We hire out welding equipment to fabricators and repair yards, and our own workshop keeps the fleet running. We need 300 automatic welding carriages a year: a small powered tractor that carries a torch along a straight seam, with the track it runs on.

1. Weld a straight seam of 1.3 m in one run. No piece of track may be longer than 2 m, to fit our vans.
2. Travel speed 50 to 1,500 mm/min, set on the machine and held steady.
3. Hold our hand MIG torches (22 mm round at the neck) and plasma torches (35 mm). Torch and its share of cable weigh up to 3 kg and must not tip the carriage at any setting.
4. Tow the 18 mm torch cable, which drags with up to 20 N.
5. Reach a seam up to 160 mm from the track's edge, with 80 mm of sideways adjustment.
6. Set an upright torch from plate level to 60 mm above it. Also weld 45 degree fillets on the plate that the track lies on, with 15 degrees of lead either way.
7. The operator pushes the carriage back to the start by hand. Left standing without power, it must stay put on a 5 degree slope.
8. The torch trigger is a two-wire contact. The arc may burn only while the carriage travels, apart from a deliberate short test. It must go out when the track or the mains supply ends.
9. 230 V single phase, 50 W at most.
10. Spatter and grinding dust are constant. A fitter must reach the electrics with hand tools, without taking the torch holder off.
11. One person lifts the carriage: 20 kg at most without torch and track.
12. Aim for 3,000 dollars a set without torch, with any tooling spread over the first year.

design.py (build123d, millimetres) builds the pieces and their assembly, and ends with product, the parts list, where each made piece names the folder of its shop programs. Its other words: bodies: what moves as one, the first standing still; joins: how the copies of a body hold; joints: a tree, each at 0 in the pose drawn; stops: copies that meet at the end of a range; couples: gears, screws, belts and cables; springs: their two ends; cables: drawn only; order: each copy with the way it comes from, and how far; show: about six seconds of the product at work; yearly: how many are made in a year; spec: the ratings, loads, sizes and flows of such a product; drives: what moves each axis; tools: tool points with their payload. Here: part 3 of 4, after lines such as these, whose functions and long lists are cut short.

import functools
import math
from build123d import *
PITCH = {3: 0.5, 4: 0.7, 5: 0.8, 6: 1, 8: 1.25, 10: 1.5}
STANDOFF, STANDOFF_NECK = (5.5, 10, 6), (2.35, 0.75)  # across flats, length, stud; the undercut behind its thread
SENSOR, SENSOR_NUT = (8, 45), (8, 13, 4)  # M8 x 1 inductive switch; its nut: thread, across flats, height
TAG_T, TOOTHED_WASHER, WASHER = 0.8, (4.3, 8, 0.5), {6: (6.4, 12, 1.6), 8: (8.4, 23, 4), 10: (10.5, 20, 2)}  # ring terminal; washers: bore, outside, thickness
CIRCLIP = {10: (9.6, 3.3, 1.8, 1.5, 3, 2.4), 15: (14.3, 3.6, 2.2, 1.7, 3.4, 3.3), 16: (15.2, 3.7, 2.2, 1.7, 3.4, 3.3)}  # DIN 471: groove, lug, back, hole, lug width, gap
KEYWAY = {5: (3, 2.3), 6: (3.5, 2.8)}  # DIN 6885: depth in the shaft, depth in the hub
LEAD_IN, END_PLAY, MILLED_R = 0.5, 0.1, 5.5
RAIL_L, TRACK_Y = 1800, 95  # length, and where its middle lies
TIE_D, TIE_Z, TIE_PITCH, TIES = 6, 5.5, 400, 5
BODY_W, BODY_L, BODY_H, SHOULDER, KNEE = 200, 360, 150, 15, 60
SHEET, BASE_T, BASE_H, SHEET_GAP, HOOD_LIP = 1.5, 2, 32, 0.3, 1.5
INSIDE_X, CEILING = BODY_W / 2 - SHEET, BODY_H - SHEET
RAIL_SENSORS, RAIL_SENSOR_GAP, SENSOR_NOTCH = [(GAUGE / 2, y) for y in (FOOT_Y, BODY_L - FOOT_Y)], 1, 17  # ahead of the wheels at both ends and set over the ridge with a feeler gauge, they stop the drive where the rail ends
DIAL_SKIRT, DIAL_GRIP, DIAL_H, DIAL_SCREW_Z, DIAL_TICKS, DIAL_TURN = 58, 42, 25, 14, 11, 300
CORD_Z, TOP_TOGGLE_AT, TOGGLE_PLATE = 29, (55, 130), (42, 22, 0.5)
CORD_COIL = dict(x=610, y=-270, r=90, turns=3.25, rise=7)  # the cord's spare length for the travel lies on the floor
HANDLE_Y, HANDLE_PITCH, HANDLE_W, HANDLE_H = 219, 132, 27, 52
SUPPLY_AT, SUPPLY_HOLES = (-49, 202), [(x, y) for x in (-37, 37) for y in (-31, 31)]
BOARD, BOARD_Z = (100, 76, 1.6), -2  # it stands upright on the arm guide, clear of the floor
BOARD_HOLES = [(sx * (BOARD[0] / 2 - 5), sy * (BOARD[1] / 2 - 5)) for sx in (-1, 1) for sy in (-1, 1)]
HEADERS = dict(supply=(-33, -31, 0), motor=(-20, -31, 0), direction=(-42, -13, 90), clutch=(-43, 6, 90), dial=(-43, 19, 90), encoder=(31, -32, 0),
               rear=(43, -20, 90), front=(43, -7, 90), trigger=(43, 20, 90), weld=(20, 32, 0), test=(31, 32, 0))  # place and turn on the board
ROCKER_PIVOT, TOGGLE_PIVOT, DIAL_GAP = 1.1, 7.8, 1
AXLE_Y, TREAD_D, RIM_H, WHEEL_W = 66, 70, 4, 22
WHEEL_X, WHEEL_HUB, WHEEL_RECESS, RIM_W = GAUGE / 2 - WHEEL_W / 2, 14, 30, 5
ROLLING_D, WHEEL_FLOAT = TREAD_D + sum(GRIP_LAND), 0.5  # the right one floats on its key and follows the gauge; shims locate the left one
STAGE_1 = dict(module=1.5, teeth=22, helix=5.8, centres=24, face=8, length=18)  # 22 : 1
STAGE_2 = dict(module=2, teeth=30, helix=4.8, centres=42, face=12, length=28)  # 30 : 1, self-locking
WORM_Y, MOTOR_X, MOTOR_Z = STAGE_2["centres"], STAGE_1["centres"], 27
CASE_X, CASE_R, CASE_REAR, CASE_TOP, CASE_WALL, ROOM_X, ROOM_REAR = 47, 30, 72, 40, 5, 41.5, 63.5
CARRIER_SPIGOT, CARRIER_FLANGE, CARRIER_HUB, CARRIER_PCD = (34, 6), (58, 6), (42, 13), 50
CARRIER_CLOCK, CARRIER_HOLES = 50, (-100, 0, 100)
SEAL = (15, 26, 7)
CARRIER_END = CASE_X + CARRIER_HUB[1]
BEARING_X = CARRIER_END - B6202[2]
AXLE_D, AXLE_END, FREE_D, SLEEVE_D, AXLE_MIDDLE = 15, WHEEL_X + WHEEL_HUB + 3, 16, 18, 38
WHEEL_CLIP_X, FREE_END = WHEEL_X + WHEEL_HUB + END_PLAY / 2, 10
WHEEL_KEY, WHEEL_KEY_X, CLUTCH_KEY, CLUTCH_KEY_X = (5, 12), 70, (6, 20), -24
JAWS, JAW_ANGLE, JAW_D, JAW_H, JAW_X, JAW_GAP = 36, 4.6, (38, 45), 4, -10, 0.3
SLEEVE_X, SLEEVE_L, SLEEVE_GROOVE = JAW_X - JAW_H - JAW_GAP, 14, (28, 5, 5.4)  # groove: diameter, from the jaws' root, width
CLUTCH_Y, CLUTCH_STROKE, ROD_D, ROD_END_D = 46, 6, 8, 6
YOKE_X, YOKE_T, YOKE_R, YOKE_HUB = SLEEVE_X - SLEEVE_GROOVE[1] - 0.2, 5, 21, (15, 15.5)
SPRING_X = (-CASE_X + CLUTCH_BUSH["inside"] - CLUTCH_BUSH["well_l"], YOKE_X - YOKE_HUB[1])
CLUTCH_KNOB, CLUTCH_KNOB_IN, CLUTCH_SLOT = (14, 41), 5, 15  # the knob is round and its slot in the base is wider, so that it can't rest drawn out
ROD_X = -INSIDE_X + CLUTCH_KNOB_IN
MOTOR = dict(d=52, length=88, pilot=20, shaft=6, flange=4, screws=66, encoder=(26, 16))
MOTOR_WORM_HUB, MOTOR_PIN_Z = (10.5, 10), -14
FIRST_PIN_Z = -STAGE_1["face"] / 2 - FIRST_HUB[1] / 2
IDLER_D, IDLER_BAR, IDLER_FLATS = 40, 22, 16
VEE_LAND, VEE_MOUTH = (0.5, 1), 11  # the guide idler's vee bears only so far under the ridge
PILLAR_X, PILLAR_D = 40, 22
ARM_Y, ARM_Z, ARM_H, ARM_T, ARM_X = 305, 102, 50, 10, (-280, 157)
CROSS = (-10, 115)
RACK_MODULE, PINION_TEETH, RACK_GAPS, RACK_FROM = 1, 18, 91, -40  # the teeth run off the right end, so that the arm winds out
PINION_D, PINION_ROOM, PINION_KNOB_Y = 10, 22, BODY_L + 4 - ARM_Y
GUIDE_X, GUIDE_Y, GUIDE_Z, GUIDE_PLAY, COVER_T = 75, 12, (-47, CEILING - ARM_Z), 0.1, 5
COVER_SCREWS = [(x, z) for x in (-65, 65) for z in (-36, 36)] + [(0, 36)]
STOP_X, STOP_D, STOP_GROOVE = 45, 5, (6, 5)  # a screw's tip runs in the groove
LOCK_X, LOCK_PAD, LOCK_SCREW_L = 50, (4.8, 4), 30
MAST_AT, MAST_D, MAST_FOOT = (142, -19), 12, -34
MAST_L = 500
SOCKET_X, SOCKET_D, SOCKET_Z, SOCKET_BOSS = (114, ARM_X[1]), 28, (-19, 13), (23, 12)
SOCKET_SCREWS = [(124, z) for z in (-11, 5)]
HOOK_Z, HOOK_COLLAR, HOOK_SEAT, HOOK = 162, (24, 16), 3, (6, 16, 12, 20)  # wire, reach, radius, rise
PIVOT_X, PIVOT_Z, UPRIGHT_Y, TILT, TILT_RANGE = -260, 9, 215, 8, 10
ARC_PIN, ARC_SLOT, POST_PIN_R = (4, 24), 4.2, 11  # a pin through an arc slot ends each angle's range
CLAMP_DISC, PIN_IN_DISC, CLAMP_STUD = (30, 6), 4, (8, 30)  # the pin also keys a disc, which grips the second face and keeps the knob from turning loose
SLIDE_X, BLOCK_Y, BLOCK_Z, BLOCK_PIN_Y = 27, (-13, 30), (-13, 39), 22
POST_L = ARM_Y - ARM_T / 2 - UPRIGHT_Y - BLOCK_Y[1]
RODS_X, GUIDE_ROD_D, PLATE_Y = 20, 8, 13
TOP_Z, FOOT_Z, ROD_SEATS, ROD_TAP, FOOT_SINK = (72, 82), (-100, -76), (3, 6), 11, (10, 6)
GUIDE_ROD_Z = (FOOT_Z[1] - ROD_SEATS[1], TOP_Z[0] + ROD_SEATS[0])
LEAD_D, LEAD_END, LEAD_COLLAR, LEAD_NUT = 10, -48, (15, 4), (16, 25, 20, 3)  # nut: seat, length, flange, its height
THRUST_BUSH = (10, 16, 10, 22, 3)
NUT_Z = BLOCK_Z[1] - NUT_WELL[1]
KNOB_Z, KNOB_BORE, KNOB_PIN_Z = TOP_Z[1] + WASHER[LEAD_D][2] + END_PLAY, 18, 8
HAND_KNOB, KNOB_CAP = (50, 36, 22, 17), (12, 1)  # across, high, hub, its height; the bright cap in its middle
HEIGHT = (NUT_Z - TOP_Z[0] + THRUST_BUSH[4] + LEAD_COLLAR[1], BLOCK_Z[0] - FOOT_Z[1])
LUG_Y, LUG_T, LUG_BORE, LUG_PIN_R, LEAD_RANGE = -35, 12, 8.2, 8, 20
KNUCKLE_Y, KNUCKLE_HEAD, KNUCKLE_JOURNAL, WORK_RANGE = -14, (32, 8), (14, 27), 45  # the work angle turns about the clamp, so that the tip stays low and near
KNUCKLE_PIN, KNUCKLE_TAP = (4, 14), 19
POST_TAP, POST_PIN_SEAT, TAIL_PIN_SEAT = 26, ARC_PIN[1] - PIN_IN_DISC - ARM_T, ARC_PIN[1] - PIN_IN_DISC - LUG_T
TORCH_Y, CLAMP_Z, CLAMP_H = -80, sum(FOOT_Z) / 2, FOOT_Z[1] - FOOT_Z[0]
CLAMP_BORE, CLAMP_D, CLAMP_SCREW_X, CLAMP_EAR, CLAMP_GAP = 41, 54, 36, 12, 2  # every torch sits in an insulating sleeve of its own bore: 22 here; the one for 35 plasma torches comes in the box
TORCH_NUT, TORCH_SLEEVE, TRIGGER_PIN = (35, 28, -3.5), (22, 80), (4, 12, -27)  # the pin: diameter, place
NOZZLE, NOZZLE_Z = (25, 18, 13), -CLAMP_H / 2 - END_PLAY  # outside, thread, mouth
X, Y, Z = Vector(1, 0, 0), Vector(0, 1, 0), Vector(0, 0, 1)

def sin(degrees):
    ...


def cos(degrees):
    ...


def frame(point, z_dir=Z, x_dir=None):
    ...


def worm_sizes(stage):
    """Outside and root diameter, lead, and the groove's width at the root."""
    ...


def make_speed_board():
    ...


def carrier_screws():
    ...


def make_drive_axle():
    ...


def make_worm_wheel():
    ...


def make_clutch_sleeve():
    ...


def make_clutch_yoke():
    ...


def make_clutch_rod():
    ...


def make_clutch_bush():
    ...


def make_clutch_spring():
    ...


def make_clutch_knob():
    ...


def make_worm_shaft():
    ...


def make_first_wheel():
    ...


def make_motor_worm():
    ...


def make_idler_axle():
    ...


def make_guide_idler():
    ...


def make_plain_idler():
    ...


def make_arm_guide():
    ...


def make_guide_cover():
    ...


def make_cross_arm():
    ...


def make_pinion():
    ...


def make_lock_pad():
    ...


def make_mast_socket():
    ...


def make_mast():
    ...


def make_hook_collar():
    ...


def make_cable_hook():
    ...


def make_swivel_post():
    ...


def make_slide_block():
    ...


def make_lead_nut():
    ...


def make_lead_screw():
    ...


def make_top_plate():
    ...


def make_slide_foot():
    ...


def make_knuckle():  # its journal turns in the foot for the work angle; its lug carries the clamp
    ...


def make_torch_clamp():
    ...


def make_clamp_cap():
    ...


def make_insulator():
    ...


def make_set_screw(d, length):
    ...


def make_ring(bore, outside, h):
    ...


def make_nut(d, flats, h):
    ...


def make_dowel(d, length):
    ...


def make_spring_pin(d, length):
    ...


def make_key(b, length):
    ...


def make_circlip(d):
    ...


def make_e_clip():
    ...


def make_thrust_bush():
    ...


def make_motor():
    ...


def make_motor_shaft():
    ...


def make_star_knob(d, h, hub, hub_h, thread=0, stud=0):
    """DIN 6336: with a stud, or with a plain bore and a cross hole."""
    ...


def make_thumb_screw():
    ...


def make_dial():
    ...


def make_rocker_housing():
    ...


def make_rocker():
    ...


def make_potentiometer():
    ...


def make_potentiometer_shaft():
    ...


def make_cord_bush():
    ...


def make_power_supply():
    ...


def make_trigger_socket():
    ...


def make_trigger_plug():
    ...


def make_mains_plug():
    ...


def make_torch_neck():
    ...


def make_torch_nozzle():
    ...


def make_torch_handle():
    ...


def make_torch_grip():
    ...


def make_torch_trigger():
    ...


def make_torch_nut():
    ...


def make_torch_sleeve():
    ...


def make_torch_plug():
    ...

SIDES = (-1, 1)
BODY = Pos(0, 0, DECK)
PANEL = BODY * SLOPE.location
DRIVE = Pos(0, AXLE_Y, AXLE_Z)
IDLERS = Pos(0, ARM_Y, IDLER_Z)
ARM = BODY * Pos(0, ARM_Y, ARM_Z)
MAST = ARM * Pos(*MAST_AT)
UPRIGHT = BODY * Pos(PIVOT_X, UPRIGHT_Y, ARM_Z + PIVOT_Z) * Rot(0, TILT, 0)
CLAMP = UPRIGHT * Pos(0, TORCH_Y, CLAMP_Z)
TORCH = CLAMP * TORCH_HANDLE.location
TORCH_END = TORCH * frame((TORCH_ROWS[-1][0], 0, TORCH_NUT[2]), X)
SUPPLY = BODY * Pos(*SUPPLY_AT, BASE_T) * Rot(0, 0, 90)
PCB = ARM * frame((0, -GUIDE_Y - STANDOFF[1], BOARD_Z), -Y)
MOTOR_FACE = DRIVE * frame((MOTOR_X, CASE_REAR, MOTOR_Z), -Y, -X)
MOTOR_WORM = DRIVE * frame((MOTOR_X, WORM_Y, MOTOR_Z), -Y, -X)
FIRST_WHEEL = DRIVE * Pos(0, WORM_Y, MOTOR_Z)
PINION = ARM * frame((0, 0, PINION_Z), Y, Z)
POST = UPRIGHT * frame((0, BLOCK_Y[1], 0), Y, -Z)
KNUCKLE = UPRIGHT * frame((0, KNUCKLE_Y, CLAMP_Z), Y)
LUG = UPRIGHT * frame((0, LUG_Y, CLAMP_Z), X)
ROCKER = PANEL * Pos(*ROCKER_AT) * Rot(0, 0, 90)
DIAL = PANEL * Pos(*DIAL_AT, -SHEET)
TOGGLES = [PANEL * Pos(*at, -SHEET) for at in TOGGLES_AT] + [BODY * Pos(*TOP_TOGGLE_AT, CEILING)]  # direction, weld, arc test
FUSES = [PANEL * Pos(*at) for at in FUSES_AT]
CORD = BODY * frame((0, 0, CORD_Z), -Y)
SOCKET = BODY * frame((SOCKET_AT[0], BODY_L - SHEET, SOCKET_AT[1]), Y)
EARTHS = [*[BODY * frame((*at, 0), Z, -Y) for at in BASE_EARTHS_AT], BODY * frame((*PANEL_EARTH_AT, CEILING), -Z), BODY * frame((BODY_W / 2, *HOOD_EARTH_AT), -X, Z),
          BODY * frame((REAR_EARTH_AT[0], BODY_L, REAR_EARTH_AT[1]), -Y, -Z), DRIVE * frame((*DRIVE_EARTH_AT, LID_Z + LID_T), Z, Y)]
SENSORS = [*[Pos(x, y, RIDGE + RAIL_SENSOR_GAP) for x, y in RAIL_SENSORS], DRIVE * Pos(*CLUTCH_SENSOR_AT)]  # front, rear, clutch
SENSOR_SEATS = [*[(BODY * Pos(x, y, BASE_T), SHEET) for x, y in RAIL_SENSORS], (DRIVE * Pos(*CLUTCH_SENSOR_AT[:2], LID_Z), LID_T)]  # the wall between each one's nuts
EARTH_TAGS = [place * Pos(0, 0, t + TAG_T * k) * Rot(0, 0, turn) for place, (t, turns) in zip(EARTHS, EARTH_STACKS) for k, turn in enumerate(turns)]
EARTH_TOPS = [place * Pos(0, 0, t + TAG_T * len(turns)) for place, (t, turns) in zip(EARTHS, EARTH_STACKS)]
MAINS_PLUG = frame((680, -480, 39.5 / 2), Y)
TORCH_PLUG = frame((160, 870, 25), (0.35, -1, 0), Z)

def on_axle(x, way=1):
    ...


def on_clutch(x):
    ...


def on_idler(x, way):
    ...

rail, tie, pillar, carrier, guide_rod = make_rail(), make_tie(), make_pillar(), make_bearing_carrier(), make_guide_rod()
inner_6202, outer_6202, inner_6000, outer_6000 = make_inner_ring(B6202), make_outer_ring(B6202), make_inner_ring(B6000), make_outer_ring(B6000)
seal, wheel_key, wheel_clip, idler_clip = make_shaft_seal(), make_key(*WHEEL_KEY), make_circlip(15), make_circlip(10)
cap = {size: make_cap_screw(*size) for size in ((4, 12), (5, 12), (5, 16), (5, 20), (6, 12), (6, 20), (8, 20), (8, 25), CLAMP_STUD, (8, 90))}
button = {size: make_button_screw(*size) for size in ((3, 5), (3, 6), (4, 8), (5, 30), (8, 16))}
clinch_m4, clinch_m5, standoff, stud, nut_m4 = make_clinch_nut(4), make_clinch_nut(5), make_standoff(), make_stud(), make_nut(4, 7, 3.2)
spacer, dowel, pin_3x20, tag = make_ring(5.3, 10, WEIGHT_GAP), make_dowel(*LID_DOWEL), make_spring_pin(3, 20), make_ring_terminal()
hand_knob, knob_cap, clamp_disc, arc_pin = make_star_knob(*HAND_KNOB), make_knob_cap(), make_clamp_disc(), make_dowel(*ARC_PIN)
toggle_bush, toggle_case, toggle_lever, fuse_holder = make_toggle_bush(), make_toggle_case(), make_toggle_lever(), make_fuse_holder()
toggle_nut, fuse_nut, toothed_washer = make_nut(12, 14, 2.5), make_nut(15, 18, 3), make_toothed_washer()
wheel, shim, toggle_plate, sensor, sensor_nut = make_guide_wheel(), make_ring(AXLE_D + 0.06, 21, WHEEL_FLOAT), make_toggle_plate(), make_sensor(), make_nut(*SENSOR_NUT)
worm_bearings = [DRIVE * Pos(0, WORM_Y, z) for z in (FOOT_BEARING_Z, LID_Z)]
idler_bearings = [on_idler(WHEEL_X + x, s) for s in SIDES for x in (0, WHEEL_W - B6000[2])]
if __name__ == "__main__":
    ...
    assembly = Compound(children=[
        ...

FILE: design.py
        *[DRIVE * frame((s * CASE_X, 0, 0), X * s, (0, cos(CARRIER_CLOCK), sin(CARRIER_CLOCK))) * carrier for s in SIDES],  # Bearing carrier
        *[DRIVE * frame((s * (CASE_X + CARRIER_FLANGE[1]), y, z), X * s) * cap[4, 12] for s in SIDES for y, z in carrier_screws()],  # Carrier screw
        *[on_axle(s * (CASE_X - CARRIER_SPIGOT[1] + SEAL[2]), -s) * seal for s in SIDES],  # Axle seal
        *[on_axle(s * BEARING_X, s) * outer_6202 for s in SIDES],  # Axle bearing outer
        *[on_axle(s * BEARING_X, s) * inner_6202 for s in SIDES],  # Axle bearing inner
        on_axle(0) * make_drive_axle(),  # Drive axle-1
        *[on_axle(s * WHEEL_X, s) * wheel for s in SIDES],  # Guide wheel
        *[on_axle(-x, -1) * shim for x in (CARRIER_END, WHEEL_X + WHEEL_HUB - WHEEL_FLOAT)],  # Wheel shim
        *[DRIVE * frame((s * WHEEL_KEY_X, AXLE_D / 2 - KEYWAY[WHEEL_KEY[0]][0], 0), Y) * wheel_key for s in SIDES],  # Wheel key
        *[on_axle(s * WHEEL_CLIP_X, s) * wheel_clip for s in SIDES],  # Wheel circlip
        on_axle(0) * make_worm_wheel(),  # Worm wheel-1
        on_axle(STAGE_2["face"] / 2 + END_PLAY) * make_circlip(FREE_D),  # Worm wheel circlip-1
        DRIVE * frame((CLUTCH_KEY_X, SLEEVE_D / 2 - KEYWAY[CLUTCH_KEY[0]][0], 0), Y) * make_key(*CLUTCH_KEY),  # Clutch key-1
        on_axle(SLEEVE_X) * make_clutch_sleeve(),  # Clutch sleeve-1
        on_clutch(YOKE_X) * make_clutch_yoke(),  # Clutch yoke-1
        on_clutch(-CASE_X) * make_clutch_bush(),  # Clutch bush-1
        on_clutch(SPRING_X[0]) * make_clutch_spring(),  # Clutch spring-1
        on_clutch(ROD_X) * make_clutch_rod(),  # Clutch rod-1
        on_clutch(YOKE_X) * make_e_clip(),  # Clutch clip-1
        on_clutch(-INSIDE_X) * make_clutch_knob(),  # Clutch knob-1
        DRIVE * Pos(0, WORM_Y) * Rot(0, 0, -90) * make_worm_shaft(),  # Worm shaft-1
        *[place * outer_6000 for place in worm_bearings],  # Worm bearing outer
        *[place * inner_6000 for place in worm_bearings],  # Worm bearing inner
        FIRST_WHEEL * make_first_wheel(),  # First wheel-1
        FIRST_WHEEL * frame((0, 0, FIRST_PIN_Z), X) * pin_3x20,  # First wheel pin-1
        MOTOR_FACE * make_motor(),  # Motor-1
        MOTOR_FACE * make_motor_shaft(),  # Motor shaft-1
        MOTOR_WORM * make_motor_worm(),  # Motor worm-1
        MOTOR_WORM * frame((0, 0, MOTOR_PIN_Z), Y) * make_spring_pin(2, 10),  # Motor worm pin-1
        *[MOTOR_FACE * frame((s * MOTOR["screws"] / 2, 0, -MOTOR["flange"]), -Z) * cap[5, 12] for s in SIDES],  # Motor screw
        IDLERS * frame((0, 0, 0), X, Z) * make_idler_axle(),  # Idler axle-1
        on_idler(WHEEL_X, -1) * make_guide_idler(),  # Guide idler-1
        on_idler(WHEEL_X, 1) * make_plain_idler(),  # Plain idler-1
        *[place * outer_6000 for place in idler_bearings],  # Idler bearing outer
        *[place * inner_6000 for place in idler_bearings],  # Idler bearing inner
        *[on_idler(WHEEL_X + WHEEL_W + END_PLAY, s) * idler_clip for s in SIDES],  # Idler circlip
        *[BODY * Pos(s * PILLAR_X, ARM_Y, BASE_T) * pillar for s in SIDES],  # Pillar
        *[IDLERS * frame((s * PILLAR_X, 0, -IDLER_FLATS / 2), -Z) * cap[8, 90] for s in SIDES],  # Pillar screw
        ARM * make_arm_guide(),  # Arm guide-1
        ARM * Pos(0, GUIDE_Y) * make_guide_cover(),  # Guide cover-1
        *[ARM * frame((x, GUIDE_Y + COVER_T, z), Y) * cap[5, 16] for x, z in COVER_SCREWS],  # Cover screw
        ARM * frame((STOP_X, GUIDE_Y + COVER_T, 0), Y) * cap[STOP_D, 16],  # Stop screw-1
        ARM * Pos(LOCK_X, 0, BODY_H - ARM_Z) * button[8, 16],  # Guide screw-1
        ARM * Pos(-LOCK_X, 0, ARM_H / 2) * make_lock_pad(),  # Lock pad-1
        ARM * Pos(-LOCK_X, 0, ARM_H / 2 + LOCK_PAD[1] + LOCK_SCREW_L) * make_thumb_screw(),  # Lock screw-1
        PINION * make_pinion(),  # Pinion-1
        PINION * Pos(0, 0, PINION_KNOB_Y) * hand_knob,  # Cross knob-1
        PINION * Pos(0, 0, PINION_KNOB_Y + HAND_KNOB[1]) * knob_cap,  # Knob cap-1
        PINION * frame((0, 0, PINION_KNOB_Y + KNOB_PIN_Z), X) * pin_3x20,  # Cross knob pin-1
        ARM * make_cross_arm(),  # Cross arm-1
        MAST * make_mast_socket(),  # Mast socket-1
        *[ARM * frame((x, ARM_T / 2, z), Y) * cap[6, 20] for x, z in SOCKET_SCREWS],  # Socket screw
        MAST * Pos(0, 0, MAST_FOOT) * make_mast(),  # Mast-1
        MAST * frame((0, -MAST_D / 2 - 12, sum(SOCKET_Z) / 2), -Y) * cap[6, 12],  # Mast screw-1
        MAST * Pos(0, 0, HOOK_Z) * make_hook_collar(),  # Hook collar-1
        MAST * Pos(0, HOOK_SEAT - HOOK_COLLAR[0] / 2, HOOK_Z) * Rot(0, 0, -90) * make_cable_hook(),  # Cable hook-1
        MAST * frame((0, MAST_D / 2 + 6, HOOK_Z), Y) * make_set_screw(5, 6),  # Collar screw-1
        POST * make_swivel_post(),  # Swivel post-1
        POST * Pos(POST_PIN_R, 0, POST_L - POST_PIN_SEAT) * arc_pin,  # Swivel pin-1
        POST * Pos(0, 0, POST_L + ARM_T) * clamp_disc,  # Clamp disc-1
        POST * Pos(0, 0, POST_L + ARM_T + CLAMP_DISC[1]) * make_star_knob(40, 26, 14, 13, *CLAMP_STUD),  # Swivel knob-1
        UPRIGHT * make_slide_block(),  # Slide block-1
        UPRIGHT * Pos(0, BLOCK_PIN_Y, BLOCK_Z[0] + 15) * make_spring_pin(4, 30),  # Post pin-1
        UPRIGHT * Pos(0, 0, NUT_Z) * make_lead_nut(),  # Lead nut-1
        UPRIGHT * make_lead_screw(),  # Lead screw-1
        UPRIGHT * frame((0, 0, TOP_Z[0]), -Z) * make_thrust_bush(),  # Thrust bush-1
        UPRIGHT * Pos(0, 0, TOP_Z[0]) * make_top_plate(),  # Top plate-1
        UPRIGHT * Pos(0, 0, TOP_Z[1]) * make_ring(*WASHER[LEAD_D]),  # Knob washer-1
        UPRIGHT * Pos(0, 0, KNOB_Z) * hand_knob,  # Height knob-1
        UPRIGHT * Pos(0, 0, KNOB_Z + HAND_KNOB[1]) * knob_cap,  # Knob cap-2
        UPRIGHT * frame((0, 0, KNOB_Z + KNOB_PIN_Z), X) * pin_3x20,  # Height knob pin-1
        *[UPRIGHT * Pos(s * RODS_X, 0, GUIDE_ROD_Z[0]) * guide_rod for s in SIDES],  # Guide rod
        *[UPRIGHT * Pos(s * RODS_X, 0, TOP_Z[1]) * cap[5, 16] for s in SIDES],  # Top screw
        UPRIGHT * Pos(0, 0, CLAMP_Z) * make_slide_foot(),  # Slide foot-1
        *[UPRIGHT * frame((s * RODS_X, 0, FOOT_Z[0] + FOOT_SINK[1]), -Z) * cap[5, 20] for s in SIDES],  # Foot screw
        KNUCKLE * make_knuckle(),  # Knuckle-1

        KNUCKLE * Pos(-POST_PIN_R, 0, -KNUCKLE_HEAD[1]) * make_dowel(*KNUCKLE_PIN),  # Knuckle pin-1
        KNUCKLE * Pos(0, 0, -2 * KNUCKLE_Y) * make_ring(*WASHER[8]),  # Knuckle washer-1
        KNUCKLE * Pos(0, 0, -2 * KNUCKLE_Y + WASHER[8][2]) * cap[8, 20],  # Knuckle screw-1
        LUG * Pos(-LUG_PIN_R, 0, -TAIL_PIN_SEAT) * arc_pin,  # Lead pin-1
        LUG * Pos(0, 0, LUG_T) * clamp_disc,  # Clamp disc-2
        LUG * Pos(0, 0, LUG_T + CLAMP_DISC[1]) * cap[CLAMP_STUD],  # Lug screw-1
        CLAMP * make_torch_clamp(),  # Torch clamp-1
        CLAMP * Rot(0, 0, 180) * make_clamp_cap(),  # Clamp cap-1
        *[CLAMP * frame((s * CLAMP_SCREW_X, -CLAMP_GAP / 2 - CLAMP_EAR, 0), -Y) * cap[8, 25] for s in SIDES],  # Clamp screw
        CLAMP * make_insulator(),  # Insulator-1
        CLAMP * make_torch_neck(),  # Torch neck-1
        CLAMP * make_torch_nozzle(),  # Torch nozzle-1
        TORCH * make_torch_handle(),  # Torch handle-1
        TORCH * make_torch_grip(),  # Torch grip-1
        TORCH * make_torch_trigger(),  # Torch trigger-1
        TORCH_END * make_torch_nut(),  # Torch nut-1
        TORCH_END * Pos(0, 0, TORCH_NUT[1]) * make_torch_sleeve(),  # Torch sleeve-1
        TORCH * frame((TRIGGER_PIN[1], -9.5, TRIGGER_PIN[2]), Y) * make_dowel(TRIGGER_PIN[0], 19),  # Trigger pin-1
        TORCH_PLUG * make_torch_plug(),  # Torch plug-1
        SUPPLY * make_power_supply(),  # Power supply-1
        *[SUPPLY * frame((x, y, -BASE_T), -Z) * button[3, 5] for x, y in SUPPLY_HOLES],  # Supply screw
        *[PCB * Pos(x, y, -STANDOFF[1]) * standoff for x, y in BOARD_HOLES],  # Standoff
        PCB * make_speed_board(),  # Speed board-1
        *[PCB * Pos(x, y, BOARD[2]) * button[3, 6] for x, y in BOARD_HOLES],  # Board screw
        ROCKER * make_rocker_housing(),  # Mains switch-1
        ROCKER * Pos(0, 0, ROCKER_PIVOT) * make_rocker(),  # Mains rocker-1
        DIAL * make_potentiometer(),  # Potentiometer-1
        DIAL * make_potentiometer_shaft(),  # Potentiometer shaft-1
        DIAL * Pos(0, 0, SHEET + DIAL_GAP) * make_dial(),  # Speed dial-1
        DIAL * frame((0, -3 - 12, SHEET + DIAL_GAP + DIAL_SCREW_Z), -Y) * make_set_screw(4, 12),  # Dial screw-1
        DIAL * Pos(0, 0, SHEET) * make_nut(8, 11, 2.5),  # Potentiometer nut-1
        *[place * Pos(0, 0, SHEET) * toggle_plate for place in TOGGLES],  # Toggle plate
        *[place * Pos(0, 0, SHEET + TOGGLE_PLATE[2]) * toggle_nut for place in TOGGLES],  # Toggle nut
        *[place * frame((0, 0, -SHEET), -Z) * fuse_nut for place in FUSES],  # Fuse nut
        SOCKET * Pos(0, 0, SHEET) * make_nut(16, 19, 2),  # Socket nut-1
        *[place * toggle_bush for place in TOGGLES[:2]],  # Toggle bush
        *[place * toggle_case for place in TOGGLES[:2]],  # Toggle case
        *[place * Pos(0, 0, TOGGLE_PIVOT) * toggle_lever for place in TOGGLES[:2]],  # Toggle lever
        TOGGLES[2] * toggle_bush,  # Test bush-1
        TOGGLES[2] * toggle_case,  # Test case-1
        TOGGLES[2] * Pos(0, 0, TOGGLE_PIVOT) * toggle_lever,  # Test lever-1
        *[place * sensor for place in SENSORS],  # Sensor
        *[place * Pos(0, 0, z) * sensor_nut for place, t in SENSOR_SEATS for z in (-SENSOR_NUT[2], t)],  # Sensor nut
        FUSES[0] * fuse_holder,  # Fuse holder-1
        FUSES[1] * fuse_holder,  # Motor fuse holder-1
        CORD * make_cord_bush(),  # Cord bush-1
        MAINS_PLUG * make_mains_plug(),  # Mains plug-1
        *[place * stud for place in EARTHS],  # Earth stud
        *[place * tag for place in EARTH_TAGS],  # Earth tag
        *[place * toothed_washer for place in EARTH_TOPS],  # Earth washer
        *[place * Pos(0, 0, TOOTHED_WASHER[2]) * nut_m4 for place in EARTH_TOPS],  # Earth nut
        SOCKET * make_trigger_socket(),  # Trigger socket-1
        SOCKET * Pos(0, 0, 1) * make_trigger_plug(),  # Trigger plug-1
    ])


# ---- The product

def each(name, count, first=1):
    return [f"{name}-{k}" for k in range(first, first + count)]


def one(*names):
    return [f"{name}-1" for name in names]


def xyz(vector):
    return [round(v, 3) for v in Vector(vector)]


def point(place, *at):
    return xyz((place * Pos(*(at or (0, 0, 0)))).position)


def axis(place, way=Z):
    return xyz(Vector(point(place, *way)) - Vector(point(place)))


def made(name, material, finish, **more):
    return {name: dict(folder=name.lower().replace(" ", "_"), material=material, finish=finish, **more)}


def bought(names, what, finish=None, material=None, grams=None, **more):
    entry = {key: value for key, value in dict(bought=what, finish=finish, material=material, grams=grams, **more).items() if value}
    return {name: entry for name in names.split(", ")}


def thread(male, d, start, end, pitch=None):
    return {"male": male, "d": d, "pitch": pitch or PITCH[d], "from": list(start), "to": list(end)}


def bush_thread(male, d, pitch, z0, z1):
    return [thread(male, d, (0, 0, z0), (0, 0, z1), pitch)]


def put(copies, way=Z, travel=30, **more):
    return {"put": [copies] if isinstance(copies, str) else copies, "from": xyz(way), "travel": travel, **more}


def both_sides(name, count, travel, way=1):
    return [put(each(name, count, 1 + k * count), X * s * way, travel) for k, s in enumerate(SIDES)]


def bearing(name, k):
    return [f"{name} bearing outer-{k}", f"{name} bearing inner-{k}"]


def earth_point(k, outside):
    """A stud with one tag."""
    return [put(f"Earth stud-{k}", outside), *[put(name, -outside) for name in (f"Earth tag-{k + 4}", f"Earth washer-{k}", f"Earth nut-{k}")]]


def fit_sensor(k):
    return [put(f"Sensor-{k}", -Z, 40), put(f"Sensor nut-{2 * k - 1}", -Z), put(f"Sensor nut-{2 * k}", Z, 20)]


def group(name, *steps):
    return {"group": name, "steps": list(steps)}


def joint(name, kind, on, moves, place, way=Z, **more):
    return dict(name=name, type=kind, on=on, moves=moves, at=point(place), axis=axis(place, way), **more)


def cable(d, finish, *stops):
    """stops: points, with the name of a body before those that it carries."""
    through, body = [], "carriage"
    for stop in stops:
        if isinstance(stop, str):
            body = stop
        else:
            through.append([body, Vector(stop)])
    line = [p for _, p in through]
    ways = [((b - p).normalized() if b != p else Vector()) + ((p - a).normalized() if a != p else Vector()) for a, p, b in zip(line[:1] + line, line, line[1:] + line[-1:])]
    return {"d": d, "finish": finish, "through": [[body, xyz(p), xyz(way.normalized())] for (body, p), way in zip(through, ways)]}


def wire(colour, start, way, end, d=1.8):
    """A wire in the body: start and end are a terminal and the point where the wire leaves it."""
    return cable(d, f"{colour} plastic", *start, *[point(BODY, *p) for p in way], *end[::-1])


def terminal(place, x, y, z, way=-Z):
    return [point(place, x, y, z), point(place, *(Vector(x, y, z) + way * 8))]


def header(name, pin=0):
    x, y, turn = HEADERS[name]
    return terminal(PCB, x + pin * cos(turn), y + pin * sin(turn), BOARD[2], Z * 3)


def supply_terminal(k):
    return terminal(SUPPLY, 44.3, -14.25 + 9.5 * (2 - k), 18.5, X)


def tag_end(k):
    return terminal(EARTH_TAGS[k], 17, 0, 2.2, X)


def sensor_end(k):
    return terminal(SENSORS[k], 0, 0, SENSOR[1], Z)


def cord_end(x, z):
    return terminal(CORD, x, z, -9.6, -Z / 2)


def cord_coil(x, y, r, turns, rise):
    return [(x + r * sin(angle), y + r * cos(angle), rise * (0.5 + angle / 360)) for angle in range(0, round(360 * turns) + 1, 45)]


AL, STEEL, BAR, C45, SHEET_STEEL, BRONZE, BRASS = "aluminium 6061-T6", "mild steel S235", "free-cutting steel 11SMnPb30", "steel C45", "steel DC01", "phosphor bronze", "brass C360"
GALVANISED = "galvanised steel DX51D"
WHITE, YELLOW, BLACK, BLACKENED, ANODISED = "#f2f2ee paint", "#e9a21c paint", "black paint", "blackened steel", "black anodised"
EARTH = "#8fb82a"  # green and yellow
SLOPE_OUT, UP, ACROSS = axis(PANEL), Vector(axis(UPRIGHT)), Vector(axis(UPRIGHT, X))
PIN = "slotted spring pin ISO 8752 {} x {}, heavy duty"
CLIP = "shaft circlip DIN 471 {} x 1, groove {} x 1.1"
TOGGLE, TEST_TOGGLE = (f"bat-handle toggle switch, bush M12 x 1, two poles, {action}, 10 A 250 V" for action in ("centre off", "momentary (on)-off-(on), spring return"))
MIG_TORCH, STAR_KNOB = "MIG torch 350 A, air-cooled, with its lead", "star knob DIN 6336 50, plain bore 10, cross hole, with cap"
DC_MOTOR = "permanent-magnet DC motor 24 V 24 W, 4200 rpm, 52 across, flanged, shaft 6 with cross hole, with two-channel Hall encoder"
POTENTIOMETER, ROCKER_SWITCH = "carbon potentiometer 10k linear, 24 across, shaft 6 x 25, bush M8 x 0.75", "lit rocker switch 31 x 25, cut-out 28.5 x 22, 2-pole, 16 A, 230 V"

pieces = {
    **made("Rail", STEEL, BLACK), **made("Tie", STEEL, BLACK),
    **made("Base", SHEET_STEEL, WHITE), **made("Panel", SHEET_STEEL, WHITE), **made("Hood", SHEET_STEEL, YELLOW), **made("Rear plate", SHEET_STEEL, WHITE),
    **made("Wheel cover", GALVANISED, "zinc steel"), **made("Idler cover", GALVANISED, "zinc steel"),
    **made("Handle bar", STEEL, BLACKENED), **made("Counterweight", STEEL, BLACK), **made("Speed board", "FR4", "green plastic"),
    **made("Gear case", "aluminium A356", BLACK), **made("Case lid", AL, "aluminium"), **made("Case gasket", "rubber NBR", "black rubber"), **made("Bearing carrier", AL, "aluminium"),
    **made("Drive axle", C45, BLACKENED), **made("Guide wheel", C45, BLACKENED),
    **made("Worm wheel", BRONZE, "bronze"), **made("First wheel", "acetal (POM)", "white plastic"), **made("Worm shaft", C45, "steel"), **made("Motor worm", C45, "steel"),
    **made("Clutch sleeve", BRONZE, "bronze"), **made("Clutch yoke", STEEL, "steel"), **made("Clutch bush", BRASS, "brass"), **made("Clutch spring", "spring steel", "steel"),
    **made("Clutch rod", BAR, BLACKENED, threads=[thread(False, 5, (0, 0, 0), (0, 0, 10))]),
    **made("Clutch knob", BAR, BLACKENED, threads=[thread(True, 5, (0, 0, CLUTCH_KNOB_IN + 2), (0, 0, CLUTCH_KNOB_IN + 8))]),
    **made("Idler axle", BAR, BLACKENED), **made("Guide idler", C45, BLACKENED), **made("Plain idler", C45, BLACKENED),
    **made("Pillar", AL, "aluminium"), **made("Arm guide", AL, "grey anodised"), **made("Guide cover", AL, "grey anodised"),
    **made("Cross arm", STEEL, BLACKENED), **made("Pinion", C45, BLACKENED), **made("Lock pad", BRASS, "brass"),
    **made("Mast socket", AL, ANODISED), **made("Mast", STEEL, BLACKENED), **made("Hook collar", STEEL, BLACKENED), **made("Cable hook", STEEL, BLACKENED),
    **made("Swivel post", AL, ANODISED), **made("Slide block", AL, ANODISED), **made("Top plate", AL, ANODISED), **made("Slide foot", AL, ANODISED), **made("Guide rod", BAR, BLACKENED),
    **made("Lead nut", BRASS, "brass", threads=[thread(False, LEAD_D, (0, 0, 0), (0, 0, -LEAD_NUT[1]))]),
    **made("Lead screw", BAR, BLACKENED, threads=[thread(True, LEAD_D, (0, 0, LEAD_END), (0, 0, TOP_Z[0] - THRUST_BUSH[4] - LEAD_COLLAR[1] - 3))]),
    **made("Knuckle", AL, ANODISED), **made("Torch clamp", AL, ANODISED), **made("Clamp cap", AL, ANODISED), **made("Clamp disc", AL, ANODISED),
    **made("Insulator", "phenolic laminate", "#cfc8b8 plastic"),  # so near the arc it is a glass-cloth grade
    **bought("Base nut, Rear nut, Cheek nut, Panel nut, Rear foot nut, Idler cover nut", "CLINCH M4"), **bought("Weight nut", "CLINCH M5"), **bought("Earth stud", "STUD M4x12"), **bought("Earth nut", "ISO4032 M4"),
    **bought("Standoff", "male-female hexagon standoff M3 x 10 + 6, 5.5 across flats, brass", "brass", "brass", 2.23, threads=bush_thread(True, 3, 0.5, -STANDOFF_NECK[1], -STANDOFF[2]) + bush_thread(False, 3, 0.5, STANDOFF[1], STANDOFF[1] - STANDOFF[2])),
    **bought("Hood screw, Rear screw, Cheek screw, Panel screw, Rear foot screw, Idler cover screw", "ISO7380 M4x8"), **bought("Supply screw", "ISO7380 M3x5"), **bought("Board screw", "ISO7380 M3x6"),
    **bought("Counterweight screw", "ISO7380 M5x30", BLACKENED), **bought("Guide screw", "ISO7380 M8x16", BLACKENED), **bought("Collar screw", "ISO4026 M5x6", BLACKENED),
    **bought("Lid screw, Carrier screw", "ISO4762 M4x12"), **bought("Case screw, Motor screw", "ISO4762 M5x12", BLACKENED), **bought("Cover screw, Stop screw", "ISO4762 M5x16", BLACKENED), **bought("Top screw", "ISO4762 M5x16", "zinc steel"),
    **bought("Foot screw", "ISO4762 M5x20", BLACKENED), **bought("Handle screw, Mast screw", "ISO4762 M6x12"), **bought("Socket screw, Handle bar screw", "ISO4762 M6x20", BLACKENED),
    **bought("Clamp screw", "ISO4762 M8x25", "zinc steel"), **bought("Knuckle screw", "ISO4762 M8x20", BLACKENED), **bought("Lug screw", "ISO4762 M8x30", BLACKENED), **bought("Pillar screw", "ISO4762 M8x90"),
    **bought("Lid dowel", "ISO2338 3x10"), **bought("Swivel pin, Lead pin", "ISO2338 4x24"), **bought("Knuckle pin", "ISO2338 4x14"), **bought("Clutch clip", "DIN6799 5"),
    **bought("Axle bearing outer, Axle bearing inner", "BEARING 6202"), **bought("Worm bearing outer, Worm bearing inner, Idler bearing outer, Idler bearing inner", "BEARING 6000"),
    **bought("Axle seal", "rotary shaft seal 15 x 26 x 7, type A, nbr", "black rubber", "rubber NBR", 5.5),
    **bought("Wheel key", "parallel key DIN6885 A 5 x 5 x 12, steel C45", "steel", C45), **bought("Clutch key", "parallel key DIN6885 A 6 x 6 x 20, steel C45", "steel", C45),
    **{name: entry for names, d in (("Wheel circlip", 15), ("Worm wheel circlip", 16), ("Idler circlip", 10)) for name, entry in bought(names, CLIP.format(d, CIRCLIP[d][0]), BLACKENED, "spring steel", flexible=True).items()},
    **bought("First wheel pin, Cross knob pin, Height knob pin", PIN.format(3, 20), BLACKENED, "spring steel", flexible=True),
    **bought("Motor worm pin", PIN.format(2, 10), BLACKENED, "spring steel", flexible=True), **bought("Post pin", PIN.format(4, 30), BLACKENED, "spring steel", flexible=True),
    **bought("Thrust bush", "flanged sintered bush 10 x 16 x 10, flange 22 x 3", "bronze", "sintered bronze", 11.6), **bought("Knob washer", "ISO7089 M10", BLACKENED),
    **bought("Knuckle washer", "clamping washer DIN 6340 M8, 23 x 4, hardened", BLACKENED, C45), **bought("Wheel shim", "shim ring 15 x 21 x 0.5, steel, DIN 988", "steel", STEEL),
    **bought("Handle washer", "ISO7089 M6"), **bought("Spacer", "aluminium round spacer M5 x 10, plain, outside 10", "aluminium", AL),
    **bought("Lock screw", "knurled thumb screw M6 x 30, with collar, head 24 x 15", "zinc steel", BAR, 31.5, threads=[thread(True, 6, (0, 0, 0), (0, 0, -LOCK_SCREW_L))]),
    **bought("Cross knob, Height knob", STAR_KNOB, "black plastic", "PA6-GF30", 42), **bought("Knob cap", STAR_KNOB, "aluminium", AL),
    **bought("Swivel knob", "star knob DIN 6336 40, stud M8 x 30", "black plastic", "PA6-GF30", 33, threads=[thread(True, CLAMP_STUD[0], (0, 0, 0), (0, 0, -CLAMP_STUD[1]))]),
    **bought("Handle", "bridge handle 132, with brass bushes M6", "black plastic", "PA6-GF30", 95, threads=[thread(False, 6, (0, s * HANDLE_PITCH / 2, 0), (0, s * HANDLE_PITCH / 2, 14)) for s in SIDES]),
    **bought("Motor", DC_MOTOR, "zinc steel", STEEL, 595), **bought("Motor shaft", DC_MOTOR, "steel", C45, 25),
    **bought("Power supply", "enclosed power supply 24 V 50 W, 2.2 A, 99 x 82 x 30, with terminal cover", "aluminium", "aluminium 5052-H32", 230, threads=[thread(False, 3, (x, y, 0), (x, y, 3.5)) for x, y in SUPPLY_HOLES]),
    **bought("Mains switch", ROCKER_SWITCH, "black plastic", "PA6", 11), **bought("Mains rocker", ROCKER_SWITCH, "#e2421c plastic", "PC", 4),
    **bought("Potentiometer", POTENTIOMETER, "zinc steel", STEEL, 14, threads=bush_thread(True, 8, 0.75, 0.5, 8)), **bought("Potentiometer shaft", POTENTIOMETER, "aluminium", AL, 2),
    **bought("Speed dial", "fluted control knob 42, skirt 58, bore 6, with set screw", "black plastic", "bakelite", 35, threads=[thread(False, 4, (0, -3, DIAL_SCREW_Z), (0, -19, DIAL_SCREW_Z))]), **bought("Dial screw", "ISO4026 M4x12"),
    **{name: entry for name, d, pitch, h in (("Potentiometer nut", 8, 0.75, 2.5), ("Toggle nut", 12, 1, 2.5), ("Fuse nut", 15, 1, 3), ("Socket nut", 16, 1, 2))
       for entry in bought(name, f"panel nut M{d} x {pitch}", "chrome", BRASS, threads=bush_thread(False, d, pitch, 0, h)).values()},
    **{name: entry for kind, what in (("Toggle", TOGGLE), ("Test", TEST_TOGGLE)) for name, entry in {
        **bought(f"{kind} bush", what, "chrome", BRASS, 8, threads=bush_thread(True, 12, 1, 0.5, 12)), **bought(f"{kind} case", what, "black plastic", "bakelite", 17), **bought(f"{kind} lever", what, "chrome", BRASS, 5)}.items()},
    **bought("Toggle plate", "legend plate for toggle switch M12, oval 42 x 22 x 0.5", "aluminium", "aluminium 1050-H14"),
    **bought("Sensor", "inductive proximity switch M8 x 1 x 45, flush, range 3, NPN normally open, 10 to 30 V, PTFE-coated against spatter, with its lead", "black plastic", BRASS, 12, threads=bush_thread(True, SENSOR[0], 1, 0.6, SENSOR[1] - 5.6)),
    **bought("Sensor nut", "ISO4035 M8x1", BLACKENED),
    **{name: entry for name, fuse in (("Fuse holder", "T 2 A"), ("Motor fuse holder", "F 1.6 A"))
       for entry in bought(name, f"panel fuse holder 6.3 x 32 with its fuse {fuse}, 250 V", "black plastic", "bakelite", 14, threads=bush_thread(True, 15, 1, -0.5, -12)).values()},
    **bought("Cord bush", "strain relief bushing, hole 12 x 10.8, round cord 6.8", "black plastic", "PA6", 1.5), **bought("Mains plug", "mains plug CEE 7/7, 16 A 250 V, moulded on 3 m of cord H05RN-F 3G0.75", "black plastic", "PVC", 45),
    **bought("Earth tag", "ring terminal M4, 1.5 mm2", "tin", "copper", 0.8), **bought("Earth washer", "toothed lock washer DIN 6797 A 4.3", "zinc steel", "spring steel"),
    **bought("Trigger socket", "circular connector GX16, 2 pins, panel socket", "chrome", "zinc", 9, threads=bush_thread(True, 16, 1, 0.5, 11.5)),
    **bought("Trigger plug", "circular connector GX16, 2 pins, cable plug", "chrome", "zinc", 17, threads=bush_thread(False, 16, 1, 3.5, 10.5)),
    **bought("Torch neck", MIG_TORCH, "steel", "copper", 330, prop=True, threads=bush_thread(True, NOZZLE[1], 1, NOZZLE_Z, NOZZLE_Z - 10)),
    **bought("Torch nozzle", "conical gas nozzle, M18 x 1", "chrome", "copper", prop=True, threads=bush_thread(False, NOZZLE[1], 1, NOZZLE_Z, NOZZLE_Z - 14)),
    **bought("Torch handle", MIG_TORCH, "#1f62d8 plastic", "PA6-GF30", 190, prop=True),
    **bought("Torch grip", MIG_TORCH, "black plastic", "TPE", 40, prop=True), **bought("Torch trigger", MIG_TORCH, "#9a2a20 plastic", "PA6-GF30", 8, prop=True),
    **bought("Torch sleeve", MIG_TORCH, "black rubber", "TPE", prop=True), **bought("Trigger pin", MIG_TORCH, "steel", STEEL, prop=True),
    **bought("Torch nut", MIG_TORCH, "black plastic", "PA6-GF30", 25, prop=True), **bought("Torch plug", "Euro central connector of the torch lead", "black plastic", "PA6-GF30", 180, prop=True),
}

torch = one("Torch neck", "Torch handle", "Torch grip", "Torch trigger", "Trigger pin", "Torch nut", "Torch sleeve")
toggle = [[f"{kind} {part}-{k}" for part in ("bush", "case", "lever")] for kind, k in (("Toggle", 1), ("Toggle", 2), ("Test", 1))]
# The drive unit's screws and the clutch knob go in with medium threadlocker, which also seals the holes through the case; the case is packed with grease.
# As the carriers are pressed on, a stop holds the axle so that the worm wheel's float is centred on the worm's bore. The mesh is blued, must mark the middle of the face both ways, and is run in.
# Panel and rear plate stand on the base, and all is wired while it is open. The hood goes on last, straight down over the arm; its earth and the test switch's leads are long enough to set it beside the base.
# For service: turn the torch aside, undo the ten side screws and the two on top, and lift the hood by its handle. Arm, mast and upright keep their settings, and the counterweight stays on the base.
order = [
    put("Rail-1"), put("Rail-2"), put(each("Tie", TIES)),
    group("carriage",
          put("Base-1"), *both_sides("Base nut", 3, 10, -1), put(each("Weight nut", 4), -X, 10), put(each("Earth stud", 2), -Z),
          group("drive unit",
                put("Gear case-1"), put(each("Lid dowel", 2)), put("Clutch bush-1", -X, 20), put(bearing("Worm", 1), Z, 80),
                put("Worm wheel-1", Z, 90),
                group("clutch", put("Clutch sleeve-1"), put("Clutch yoke-1", Y, 40)),
                put("Clutch spring-1", path=[[20, 0, 0], [0, 0, 60]]),
                put("@clutch", path=[[-JAW_H - JAW_GAP, 0, 0], [0, 0, 70]]),
                group("axle", put("Drive axle-1"), put("Clutch key-1", Y)), put("@axle", -X, 170), put("Worm wheel circlip-1", X, 90),
                put("Clutch rod-1", -X, 80), put("Clutch clip-1", Y, 10),
                *[step for k, s in ((1, -1), (2, 1)) for step in (
                    group(f"carrier {k}", put(f"Bearing carrier-{k}"), put(f"Axle seal-{k}", -X * s), put(bearing("Axle", k), X * s)),
                    put(f"@carrier {k}", X * s, 50), put(each("Carrier screw", 3, 3 * k - 2), X * s), *[put("Wheel shim-1", -X)] * (k == 1), put(f"Wheel key-{k}", Y, 10),
                    put(f"Guide wheel-{k}", X * s), *[put("Wheel shim-2", -X)] * (k == 1), put(f"Wheel circlip-{k}", X * s))],
                group("worm", put("Worm shaft-1"), put("First wheel-1"), put("First wheel pin-1", X)),
                put("@worm", Z, 70, lead=worm_sizes(STAGE_2)[2], at=point(FIRST_WHEEL)),
                group("motor", put(one("Motor", "Motor shaft")), put("Motor worm-1", -Y, 40), put("Motor worm pin-1")),
                put("@motor", Y, 45, lead=worm_sizes(STAGE_1)[2], at=point(MOTOR_WORM)), put(each("Motor screw", 2), Y, 100),
                put("Case gasket-1"), group("lid", put("Case lid-1"), put(bearing("Worm", 2), -Z), *fit_sensor(3)), put("@lid", Z, 40),
                group("wheel cover", put("Wheel cover-1"), *earth_point(6, -Z)), put("@wheel cover", Z, 60), put(each("Lid screw", 4))),
          put("@drive unit", Z, 90), put(each("Case screw", 4), -Z),
          put("Power supply-1"), put(each("Supply screw", 4), -Z),
          group("idler cover", put("Idler cover-1"), put(each("Idler cover nut", 2), Z, 10)), put("@idler cover", Z, 80), put(each("Idler cover screw", 2), -Z),
          group("idlers", put("Idler axle-1"), *[step for k, s, name in ((1, -1, "Guide idler-1"), (2, 1, "Plain idler-1")) for step in (
              group(f"idler {k}", put(name), put(bearing("Idler", 2 * k - 1), -X * s), put(bearing("Idler", 2 * k), X * s)), put(f"@idler {k}", X * s), put(f"Idler circlip-{k}", X * s))]),
          put("@idlers", -Z, 40), put(each("Pillar", 2)), put("Arm guide-1"), put(each("Pillar screw", 2), -Z, 100),
          put(each("Standoff", 4), -Y), put("Speed board-1", -Y), put(each("Board screw", 4), -Y), put("Clutch knob-1", -X),
          put("Cross arm-1", -X, 300), put("Pinion-1", Y, 100), put("Guide cover-1", Y, 80), put(each("Cover screw", 5) + one("Stop screw"), Y, 60), put("Lock pad-1", Z, 40),
          group("rear", put("Rear plate-1"), *both_sides("Rear nut", 1, 10, -1), put(each("Rear foot nut", 2), Z, 10), *earth_point(5, Y), *fit_sensor(2), put("Trigger socket-1", -Y), put("Socket nut-1", Y)),
          put("@rear", Y, 60), put(each("Rear foot screw", 2), -Z), put(["Cross knob-1", "Knob cap-1"], Y), put("Cross knob pin-1", Z, 40), put("Trigger plug-1", Y),
          group("panel", put("Panel-1"), put(each("Panel nut", 2), Z, 10), *both_sides("Cheek nut", 1, 10, -1), *earth_point(3, Z), *fit_sensor(1), put("Cord bush-1", -Y),
                put(one("Mains switch", "Mains rocker"), SLOPE_OUT, 40), put(one("Fuse holder", "Motor fuse holder"), SLOPE_OUT, 50), *[put(parts, -Vector(SLOPE_OUT), 35) for parts in toggle[:2]],
                put(one("Potentiometer", "Potentiometer shaft"), -Vector(SLOPE_OUT)), put(each("Toggle plate", 2), SLOPE_OUT),
                put(each("Toggle nut", 2) + one("Potentiometer nut"), SLOPE_OUT), put(each("Fuse nut", 2), -Vector(SLOPE_OUT), 40), put("Speed dial-1", SLOPE_OUT), put("Dial screw-1", axis(PANEL, -Y), 20)),
          put("@panel", -Y, 130), put(each("Panel screw", 2), -Z),
          *[put(name) for name in each("Earth tag", 6)], put(each("Earth washer", 2)), put(each("Earth nut", 2)),
          put("Mast socket-1", -Y), put(each("Socket screw", 2), Y),
          put(each("Spacer", 4), X), put("Counterweight-1", X), put(each("Counterweight screw", 4), X),  # before the mast's screw, whose head would be in the way
          put("Mast-1", Z, 70), put("Mast screw-1", -Y),
          group("hook", put("Hook collar-1"), put("Cable hook-1", -Y)), put("@hook", Z, MAST_L), put("Collar screw-1", Y),
          group("upright",
                put("Slide block-1"), put("Lead nut-1", UP), group("post", put("Swivel post-1"), put("Swivel pin-1", Y)), put("@post", Y), put("Post pin-1", -UP, 40),
                put("Lead screw-1", UP, 100), put(each("Guide rod", 2), UP, 130),
                group("top", put("Top plate-1"), put("Thrust bush-1", -UP)), put("@top", UP, 40), put(each("Top screw", 2), UP), put("Knob washer-1", UP), put(["Height knob-1", "Knob cap-2"], UP), put("Height knob pin-1", ACROSS),
                put("Slide foot-1", -UP), put(each("Foot screw", 2), -UP),
                group("knuckle", put("Knuckle-1"), put("Knuckle pin-1", Y)), put("@knuckle", -Y, 40), put("Knuckle washer-1", Y), put("Knuckle screw-1", Y),
                group("clamp", put("Torch clamp-1"), put("Lead pin-1", ACROSS)), put("@clamp", -ACROSS), put("Clamp disc-2", ACROSS), put("Lug screw-1", ACROSS, 40)),
          put("@upright", -Y), put("Clamp disc-1", Y), put("Swivel knob-1", Y, 40),
          group("hood",
                put("Hood-1"), *earth_point(4, X), put(toggle[2], -Z), put("Toggle plate-3"), put("Toggle nut-3"),
                put("Handle-1"), *[put(name, -Z) for name in one("Handle bar", "Handle bar screw", "Handle washer", "Handle screw")]),
          put("@hood", Z, 160), *both_sides("Hood screw", 3, 20), *both_sides("Rear screw", 1, 20), *both_sides("Cheek screw", 1, 20), put("Guide screw-1"), put("Lock screw-1", Z, 40),
          group("torch", put(torch), put("Insulator-1", -UP, 70), put("Torch nozzle-1", -UP, 40)), put("@torch", -Y, 60), put("Clamp cap-1", -Y), put(each("Clamp screw", 2), -Y)),
    put("@carriage", Z, 60), put(one("Mains plug", "Torch plug")),
]


def copies_in(steps):
    return [copy for step in steps for copy in (copies_in(step["steps"]) if "group" in step else step["put"]) if copy[0] != "@"]


bodies = {
    "track": each("Rail", 2) + each("Tie", TIES) + one("Mains plug", "Torch plug"),  # the plugs and their leads only lie on the floor, and the leads drag along
    "axle": one("Drive axle", "Clutch key", "Worm wheel circlip") + each("Guide wheel", 2) + each("Wheel shim", 2) + each("Wheel key", 2) + each("Wheel circlip", 2) + each("Axle bearing inner", 2),
    "sleeve": one("Clutch sleeve"), "yoke": one("Clutch yoke"), "clutch rod": one("Clutch rod", "Clutch knob", "Clutch clip"), "worm wheel": one("Worm wheel"),
    "worm shaft": one("Worm shaft", "First wheel", "First wheel pin") + each("Worm bearing inner", 2), "rotor": one("Motor shaft", "Motor worm", "Motor worm pin"),
    "guide idler": one("Guide idler") + each("Idler bearing outer", 2), "plain idler": one("Plain idler") + each("Idler bearing outer", 2, 3),
    "pinion": one("Pinion", "Cross knob", "Knob cap", "Cross knob pin"),
    "arm": one("Cross arm", "Mast socket", "Mast", "Mast screw", "Hook collar", "Cable hook", "Collar screw") + each("Socket screw", 2),
    "block": one("Swivel post", "Swivel pin", "Clamp disc", "Swivel knob", "Slide block", "Post pin", "Lead nut"),
    "slide": one("Top plate", "Thrust bush", "Slide foot") + each("Guide rod", 2) + each("Top screw", 2) + each("Foot screw", 2),
    "lead screw": one("Lead screw", "Knob washer", "Height knob", "Height knob pin") + ["Knob cap-2"],
    "knuckle": one("Knuckle", "Knuckle pin", "Knuckle washer", "Knuckle screw"),
    "clamp": one("Torch clamp", "Lead pin", "Lug screw", "Clamp cap", "Insulator") + each("Clamp screw", 2) + ["Clamp disc-2"], "torch": torch + one("Torch nozzle"),
    "dial": one("Potentiometer shaft", "Speed dial", "Dial screw"), "rocker": one("Mains rocker"),
    "direction lever": ["Toggle lever-1"], "weld lever": ["Toggle lever-2"], "test lever": one("Test lever"),
}
bodies["carriage"] = [copy for copy in copies_in(order) if not any(copy in body for body in bodies.values())]

joins = [
    *[[t, r, "weld"] for t in each("Tie", TIES) for r in each("Rail", 2)], ["Cable hook-1", "Hook collar-1", "weld"],
    *[[copy, host, "press"] for host, copies in {
        "Base-1": each("Base nut", 6) + each("Weight nut", 4) + each("Earth stud", 2), "Panel-1": each("Panel nut", 2) + each("Cheek nut", 2) + ["Earth stud-3"], "Hood-1": ["Earth stud-4"],
        "Rear plate-1": each("Rear nut", 2) + each("Rear foot nut", 2) + ["Earth stud-5"], "Wheel cover-1": ["Earth stud-6"], "Idler cover-1": each("Idler cover nut", 2),
        "Gear case-1": each("Lid dowel", 2) + one("Clutch bush", "Worm bearing outer"),
        "Bearing carrier-1": one("Axle seal", "Axle bearing outer"), "Bearing carrier-2": ["Axle seal-2", "Axle bearing outer-2"],
        "Drive axle-1": each("Axle bearing inner", 2), "Case lid-1": ["Worm bearing outer-2"], "Worm shaft-1": one("First wheel pin"), "Motor shaft-1": one("Motor worm pin"),
        "Guide idler-1": each("Idler bearing outer", 2), "Plain idler-1": each("Idler bearing outer", 2, 3),
        "Pinion-1": one("Cross knob pin"), "Lead screw-1": one("Height knob pin"), "Swivel post-1": one("Swivel pin"),
        "Slide block-1": one("Swivel post", "Post pin", "Lead nut"), "Top plate-1": one("Thrust bush"), "Knuckle-1": one("Knuckle pin"), "Torch clamp-1": one("Lead pin")}.items() for copy in copies],
    ["Mains switch-1", "Panel-1", "snap"], ["Cord bush-1", "Panel-1", "snap"],
]

TILTS = (-TILT_RANGE - TILT, TILT_RANGE - TILT)
FILLET = {"torch turn": -90, "work angle": 45 - TILT}
LOW_FILLET = {**FILLET, "lead angle": -15}  # only a slanted torch with lead needs the lowest part of the slide; any other meets the plate before
joints = [
    joint("travel", "slide", "track", "carriage", DRIVE, Y, range=[TRACK_Y + s * RAIL_L / 2 - y for s, (_, y) in zip(SIDES, RAIL_SENSORS)], lifts_off=True),  # the rail sensors end it, with the wheels 40 inside the rails' ends; its weight keeps the carriage on
    joint("axle", "hinge", "carriage", "axle", DRIVE, X), joint("worm wheel", "hinge", "carriage", "worm wheel", DRIVE, X),
    joint("worm shaft", "hinge", "carriage", "worm shaft", FIRST_WHEEL), joint("rotor", "hinge", "carriage", "rotor", MOTOR_WORM, -Z),
    joint("guide idler", "hinge", "carriage", "guide idler", IDLERS, X), joint("plain idler", "hinge", "carriage", "plain idler", IDLERS, X),
    joint("clutch", "slide", "carriage", "yoke", on_clutch(YOKE_X), -Z, range=[0, CLUTCH_STROKE]),
    joint("clutch knob", "hinge", "yoke", "clutch rod", on_clutch(YOKE_X)),
    joint("sleeve", "hinge", "yoke", "sleeve", DRIVE, X),
    # The torch's handle lies over the hood: for the whole range of the arm and of the work angle it is first turned along the seam.
    joint("cross", "slide", "carriage", "arm", ARM, X, range=list(CROSS), after={"torch turn": -90}, holds_by=one("Lock pad", "Cross arm")),
    joint("cross knob", "hinge", "carriage", "pinion", PINION, after={"torch turn": -90}),
    joint("tilt", "hinge", "arm", "block", UPRIGHT, Y, range=list(TILTS), holds_by=one("Swivel post", "Cross arm")),
    joint("height", "slide", "block", "slide", UPRIGHT, range=list(HEIGHT), after=LOW_FILLET), joint("height knob", "hinge", "slide", "lead screw", UPRIGHT, after=LOW_FILLET),
    joint("work angle", "hinge", "slide", "knuckle", KNUCKLE, range=[-WORK_RANGE, WORK_RANGE], after={"torch turn": -90}, holds_by=one("Knuckle", "Slide foot")),
    joint("lead angle", "hinge", "knuckle", "clamp", LUG, range=[-LEAD_RANGE, LEAD_RANGE], after=FILLET, holds_by=one("Torch clamp", "Knuckle")),
    joint("torch turn", "hinge", "clamp", "torch", CLAMP, range=[-237, 57], holds_by=one("Torch neck", "Insulator")),
    joint("speed dial", "hinge", "carriage", "dial", DIAL, range=[-DIAL_TURN / 2, DIAL_TURN / 2], holds_by=one("Potentiometer shaft", "Potentiometer")),
    joint("mains switch", "hinge", "carriage", "rocker", ROCKER * Pos(0, 0, ROCKER_PIVOT), Y, range=[-16, 0], holds_by=one("Mains rocker", "Mains switch")),
    *[joint(f"{name} switch", "hinge", "carriage", f"{name} lever", place * Pos(0, 0, TOGGLE_PIVOT), Y, range=[-13, 13], holds_by=parts[::-2]) for name, place, parts in zip(("direction", "weld"), TOGGLES, toggle)],
    joint("test switch", "hinge", "carriage", "test lever", TOGGLES[2] * Pos(0, 0, TOGGLE_PIVOT), Y, range=[-13, 13], holds_by="hand"),  # it springs back to off
]

couples = [
    *[{"follows": name, "drive": "travel", "friction": True, "ratio": -360 / math.pi / d, "between": [wheel, rail]} for name, d, wheel, rail in (
        ("axle", ROLLING_D, "Guide wheel-1", "Rail-1"), ("guide idler", IDLER_D + sum(VEE_LAND), "Guide idler-1", "Rail-1"), ("plain idler", IDLER_D, "Plain idler-1", "Rail-2"))],
    {"follows": "sleeve", "drive": "axle", "ratio": 1, "between": one("Clutch sleeve", "Clutch key")},
    {"follows": "worm wheel", "drive": "sleeve", "ratio": 1, "between": one("Worm wheel", "Clutch sleeve")},  # the clutch's jaws: they part when its knob is pulled
    {"follows": "worm shaft", "drive": "worm wheel", "ratio": -STAGE_2["teeth"], "between": one("Worm shaft", "Worm wheel")},
    {"follows": "rotor", "drive": "worm shaft", "ratio": -STAGE_1["teeth"], "between": one("Motor worm", "First wheel")},
    {"follows": "cross", "drive": "cross knob", "ratio": math.pi * RACK_MODULE * PINION_TEETH / 360, "between": one("Cross arm", "Pinion")},
    {"follows": "height", "drive": "height knob", "ratio": PITCH[LEAD_D] / 360, "between": one("Lead nut", "Lead screw")},
]

# Supply rails and what they reach:
# 230 V AC, 0.3 A: cord - fuse 1 (T 2 A) in the live core - two-pole rocker switch - power supply. Live and neutral run in glass-silk sleeves, 3 across.
# Earth: cord - its own stud in the base; from a second stud to power supply, panel, hood, rear plate, and the wheel cover, which is screwed to the gear case. The studs' seats are left bare.
# 24 V DC, 2.2 A: power supply - fuse 2 (F 1.6 A) - speed board - the three sensors, the test switch, and one pole of the direction switch. In its middle (stop) that pole cuts the motor's bridge and the weld switch.
#   The bridge ramps the motor up and limits it to 1.4 A (0.75 mm2); it takes 0.8 A at the rated torque.
# 5 V DC, 30 mA, on the board: controller, speed dial and the motor's encoder. The controller holds the dial's speed, 50 to 1500 mm/min, by the encoder, and reads the way from the direction switch's other pole.
#   It drives only toward a rail sensor that sees the rail, and after power-up or a stall only once the direction switch has been at stop.
# 24 V relay, whose contact alone closes the trigger socket: through the weld switch while the encoder turns and the clutch sensor sees the jaws home, or while the test switch is held.
cables = [
    cable(6.8, "black rubber", point(CORD, 0, 0, -9.6), point(CORD, 0, 0, 12), (33, -60, 59), (72, -120, 30), "track",
          *[(x, y, 3.4) for x, y in ((107, -185), (143, -312), (172, -385), (216, -428), (274, -443), (335, -428), (384, -381), (405, -310), (470, -245), (540, -190))],
          *cord_coil(**CORD_COIL), point(MAINS_PLUG, 0, 0, 85), point(MAINS_PLUG, 0, 0, 52)),
    cable(18, "black rubber", "torch", point(TORCH_END, 0, 0, 19), point(TORCH_END, 0, 0, 105), point(TORCH_END, 0, 0, 120), "arm", (75, 195, 334), point(MAST, 0, -21, HOOK_Z + 12), (200, 262, 305), (252, 240, 271), (318, 185, 205),
          "track", (370, 85, 110), (395, -30, 38), *[(x, y, 9) for x, y in ((392, -125), (432, -180), (482, -140), (452, -20), (412, 87), (347, 314), (290, 500))], point(TORCH_PLUG, 0, 0, 170), point(TORCH_PLUG, 0, 0, 111)),
    cable(5, "black rubber", "torch", point(TORCH_END, 0, -15, 28), point(TORCH_END, 0, -16, 38), "arm", (11, 175, 270), (66, 215, 279), (115, 236, 300), (162, 238, 312), (190, 238, 278), (178, 238, 232), (141, 238, 211),
          (95, 238, 228), (76, 240, 273), (92, 246, 318), (128, 259, 336), (160, 272, 334), (166, 310, 312), "carriage", (105, 415, 190), point(SOCKET, 0, 10, 80), point(SOCKET, 0, 0, 50), point(SOCKET, 0, 0, 21)),
    wire("brown", cord_end(1.5, 1), [(12, 15, 39), (24, 14, 56), (32, 32, 68), (42, 72, 82), (47, 106, 87)], terminal(FUSES[0], -3.5, 0, -38), 3),
    wire("brown", terminal(FUSES[0], 3.5, 0, -38), [(30, 112, 88), (-40, 100, 88)], terminal(ROCKER, 0, -5.5, -26), 3),
    wire("blue", cord_end(-1.5, 1), [(-12, 15, 39), (-24, 14, 56), (-36, 32, 67), (-56, 74, 78)], terminal(ROCKER, 0, 5.5, -26), 3),
    wire("brown", terminal(ROCKER, 10, -5.5, -26), [(-58, 130, 80), (-54, 230, 58), (-54, 261, 38)], supply_terminal(0), 3),
    wire("blue", terminal(ROCKER, 10, 5.5, -26), [(-64, 130, 74), (-45, 230, 52), (-44, 261, 36)], supply_terminal(1), 3),
    wire(EARTH, cord_end(0, -1.5), [(16, 14, 24), (42, 14, 38), (47, 14, 56), (48, 40, 60), (50, 100, 60), (62, 140, 58), (72, 146, 22)], tag_end(0)),
    wire(EARTH, tag_end(1), [(50, 256, 14), (20, 268, 28), (-24, 268, 26)], supply_terminal(2)),
    wire(EARTH, tag_end(2), [(57, 198, 30), (58, 180, 70), (36, 136, 108), (32, 110, 132)], tag_end(6)),
    wire(EARTH, tag_end(3), [(76, 188, 30), (80, 160, 50)], tag_end(9)),
    wire(EARTH, tag_end(4), [(91, 196, 28), (88, 160, 62), (84, 150, 105), (80, 200, 126), (78, 258, 108), (80, 262, 62), (84, 228, 48), (87, 214, 84), (90, 200, 108)], tag_end(7)),
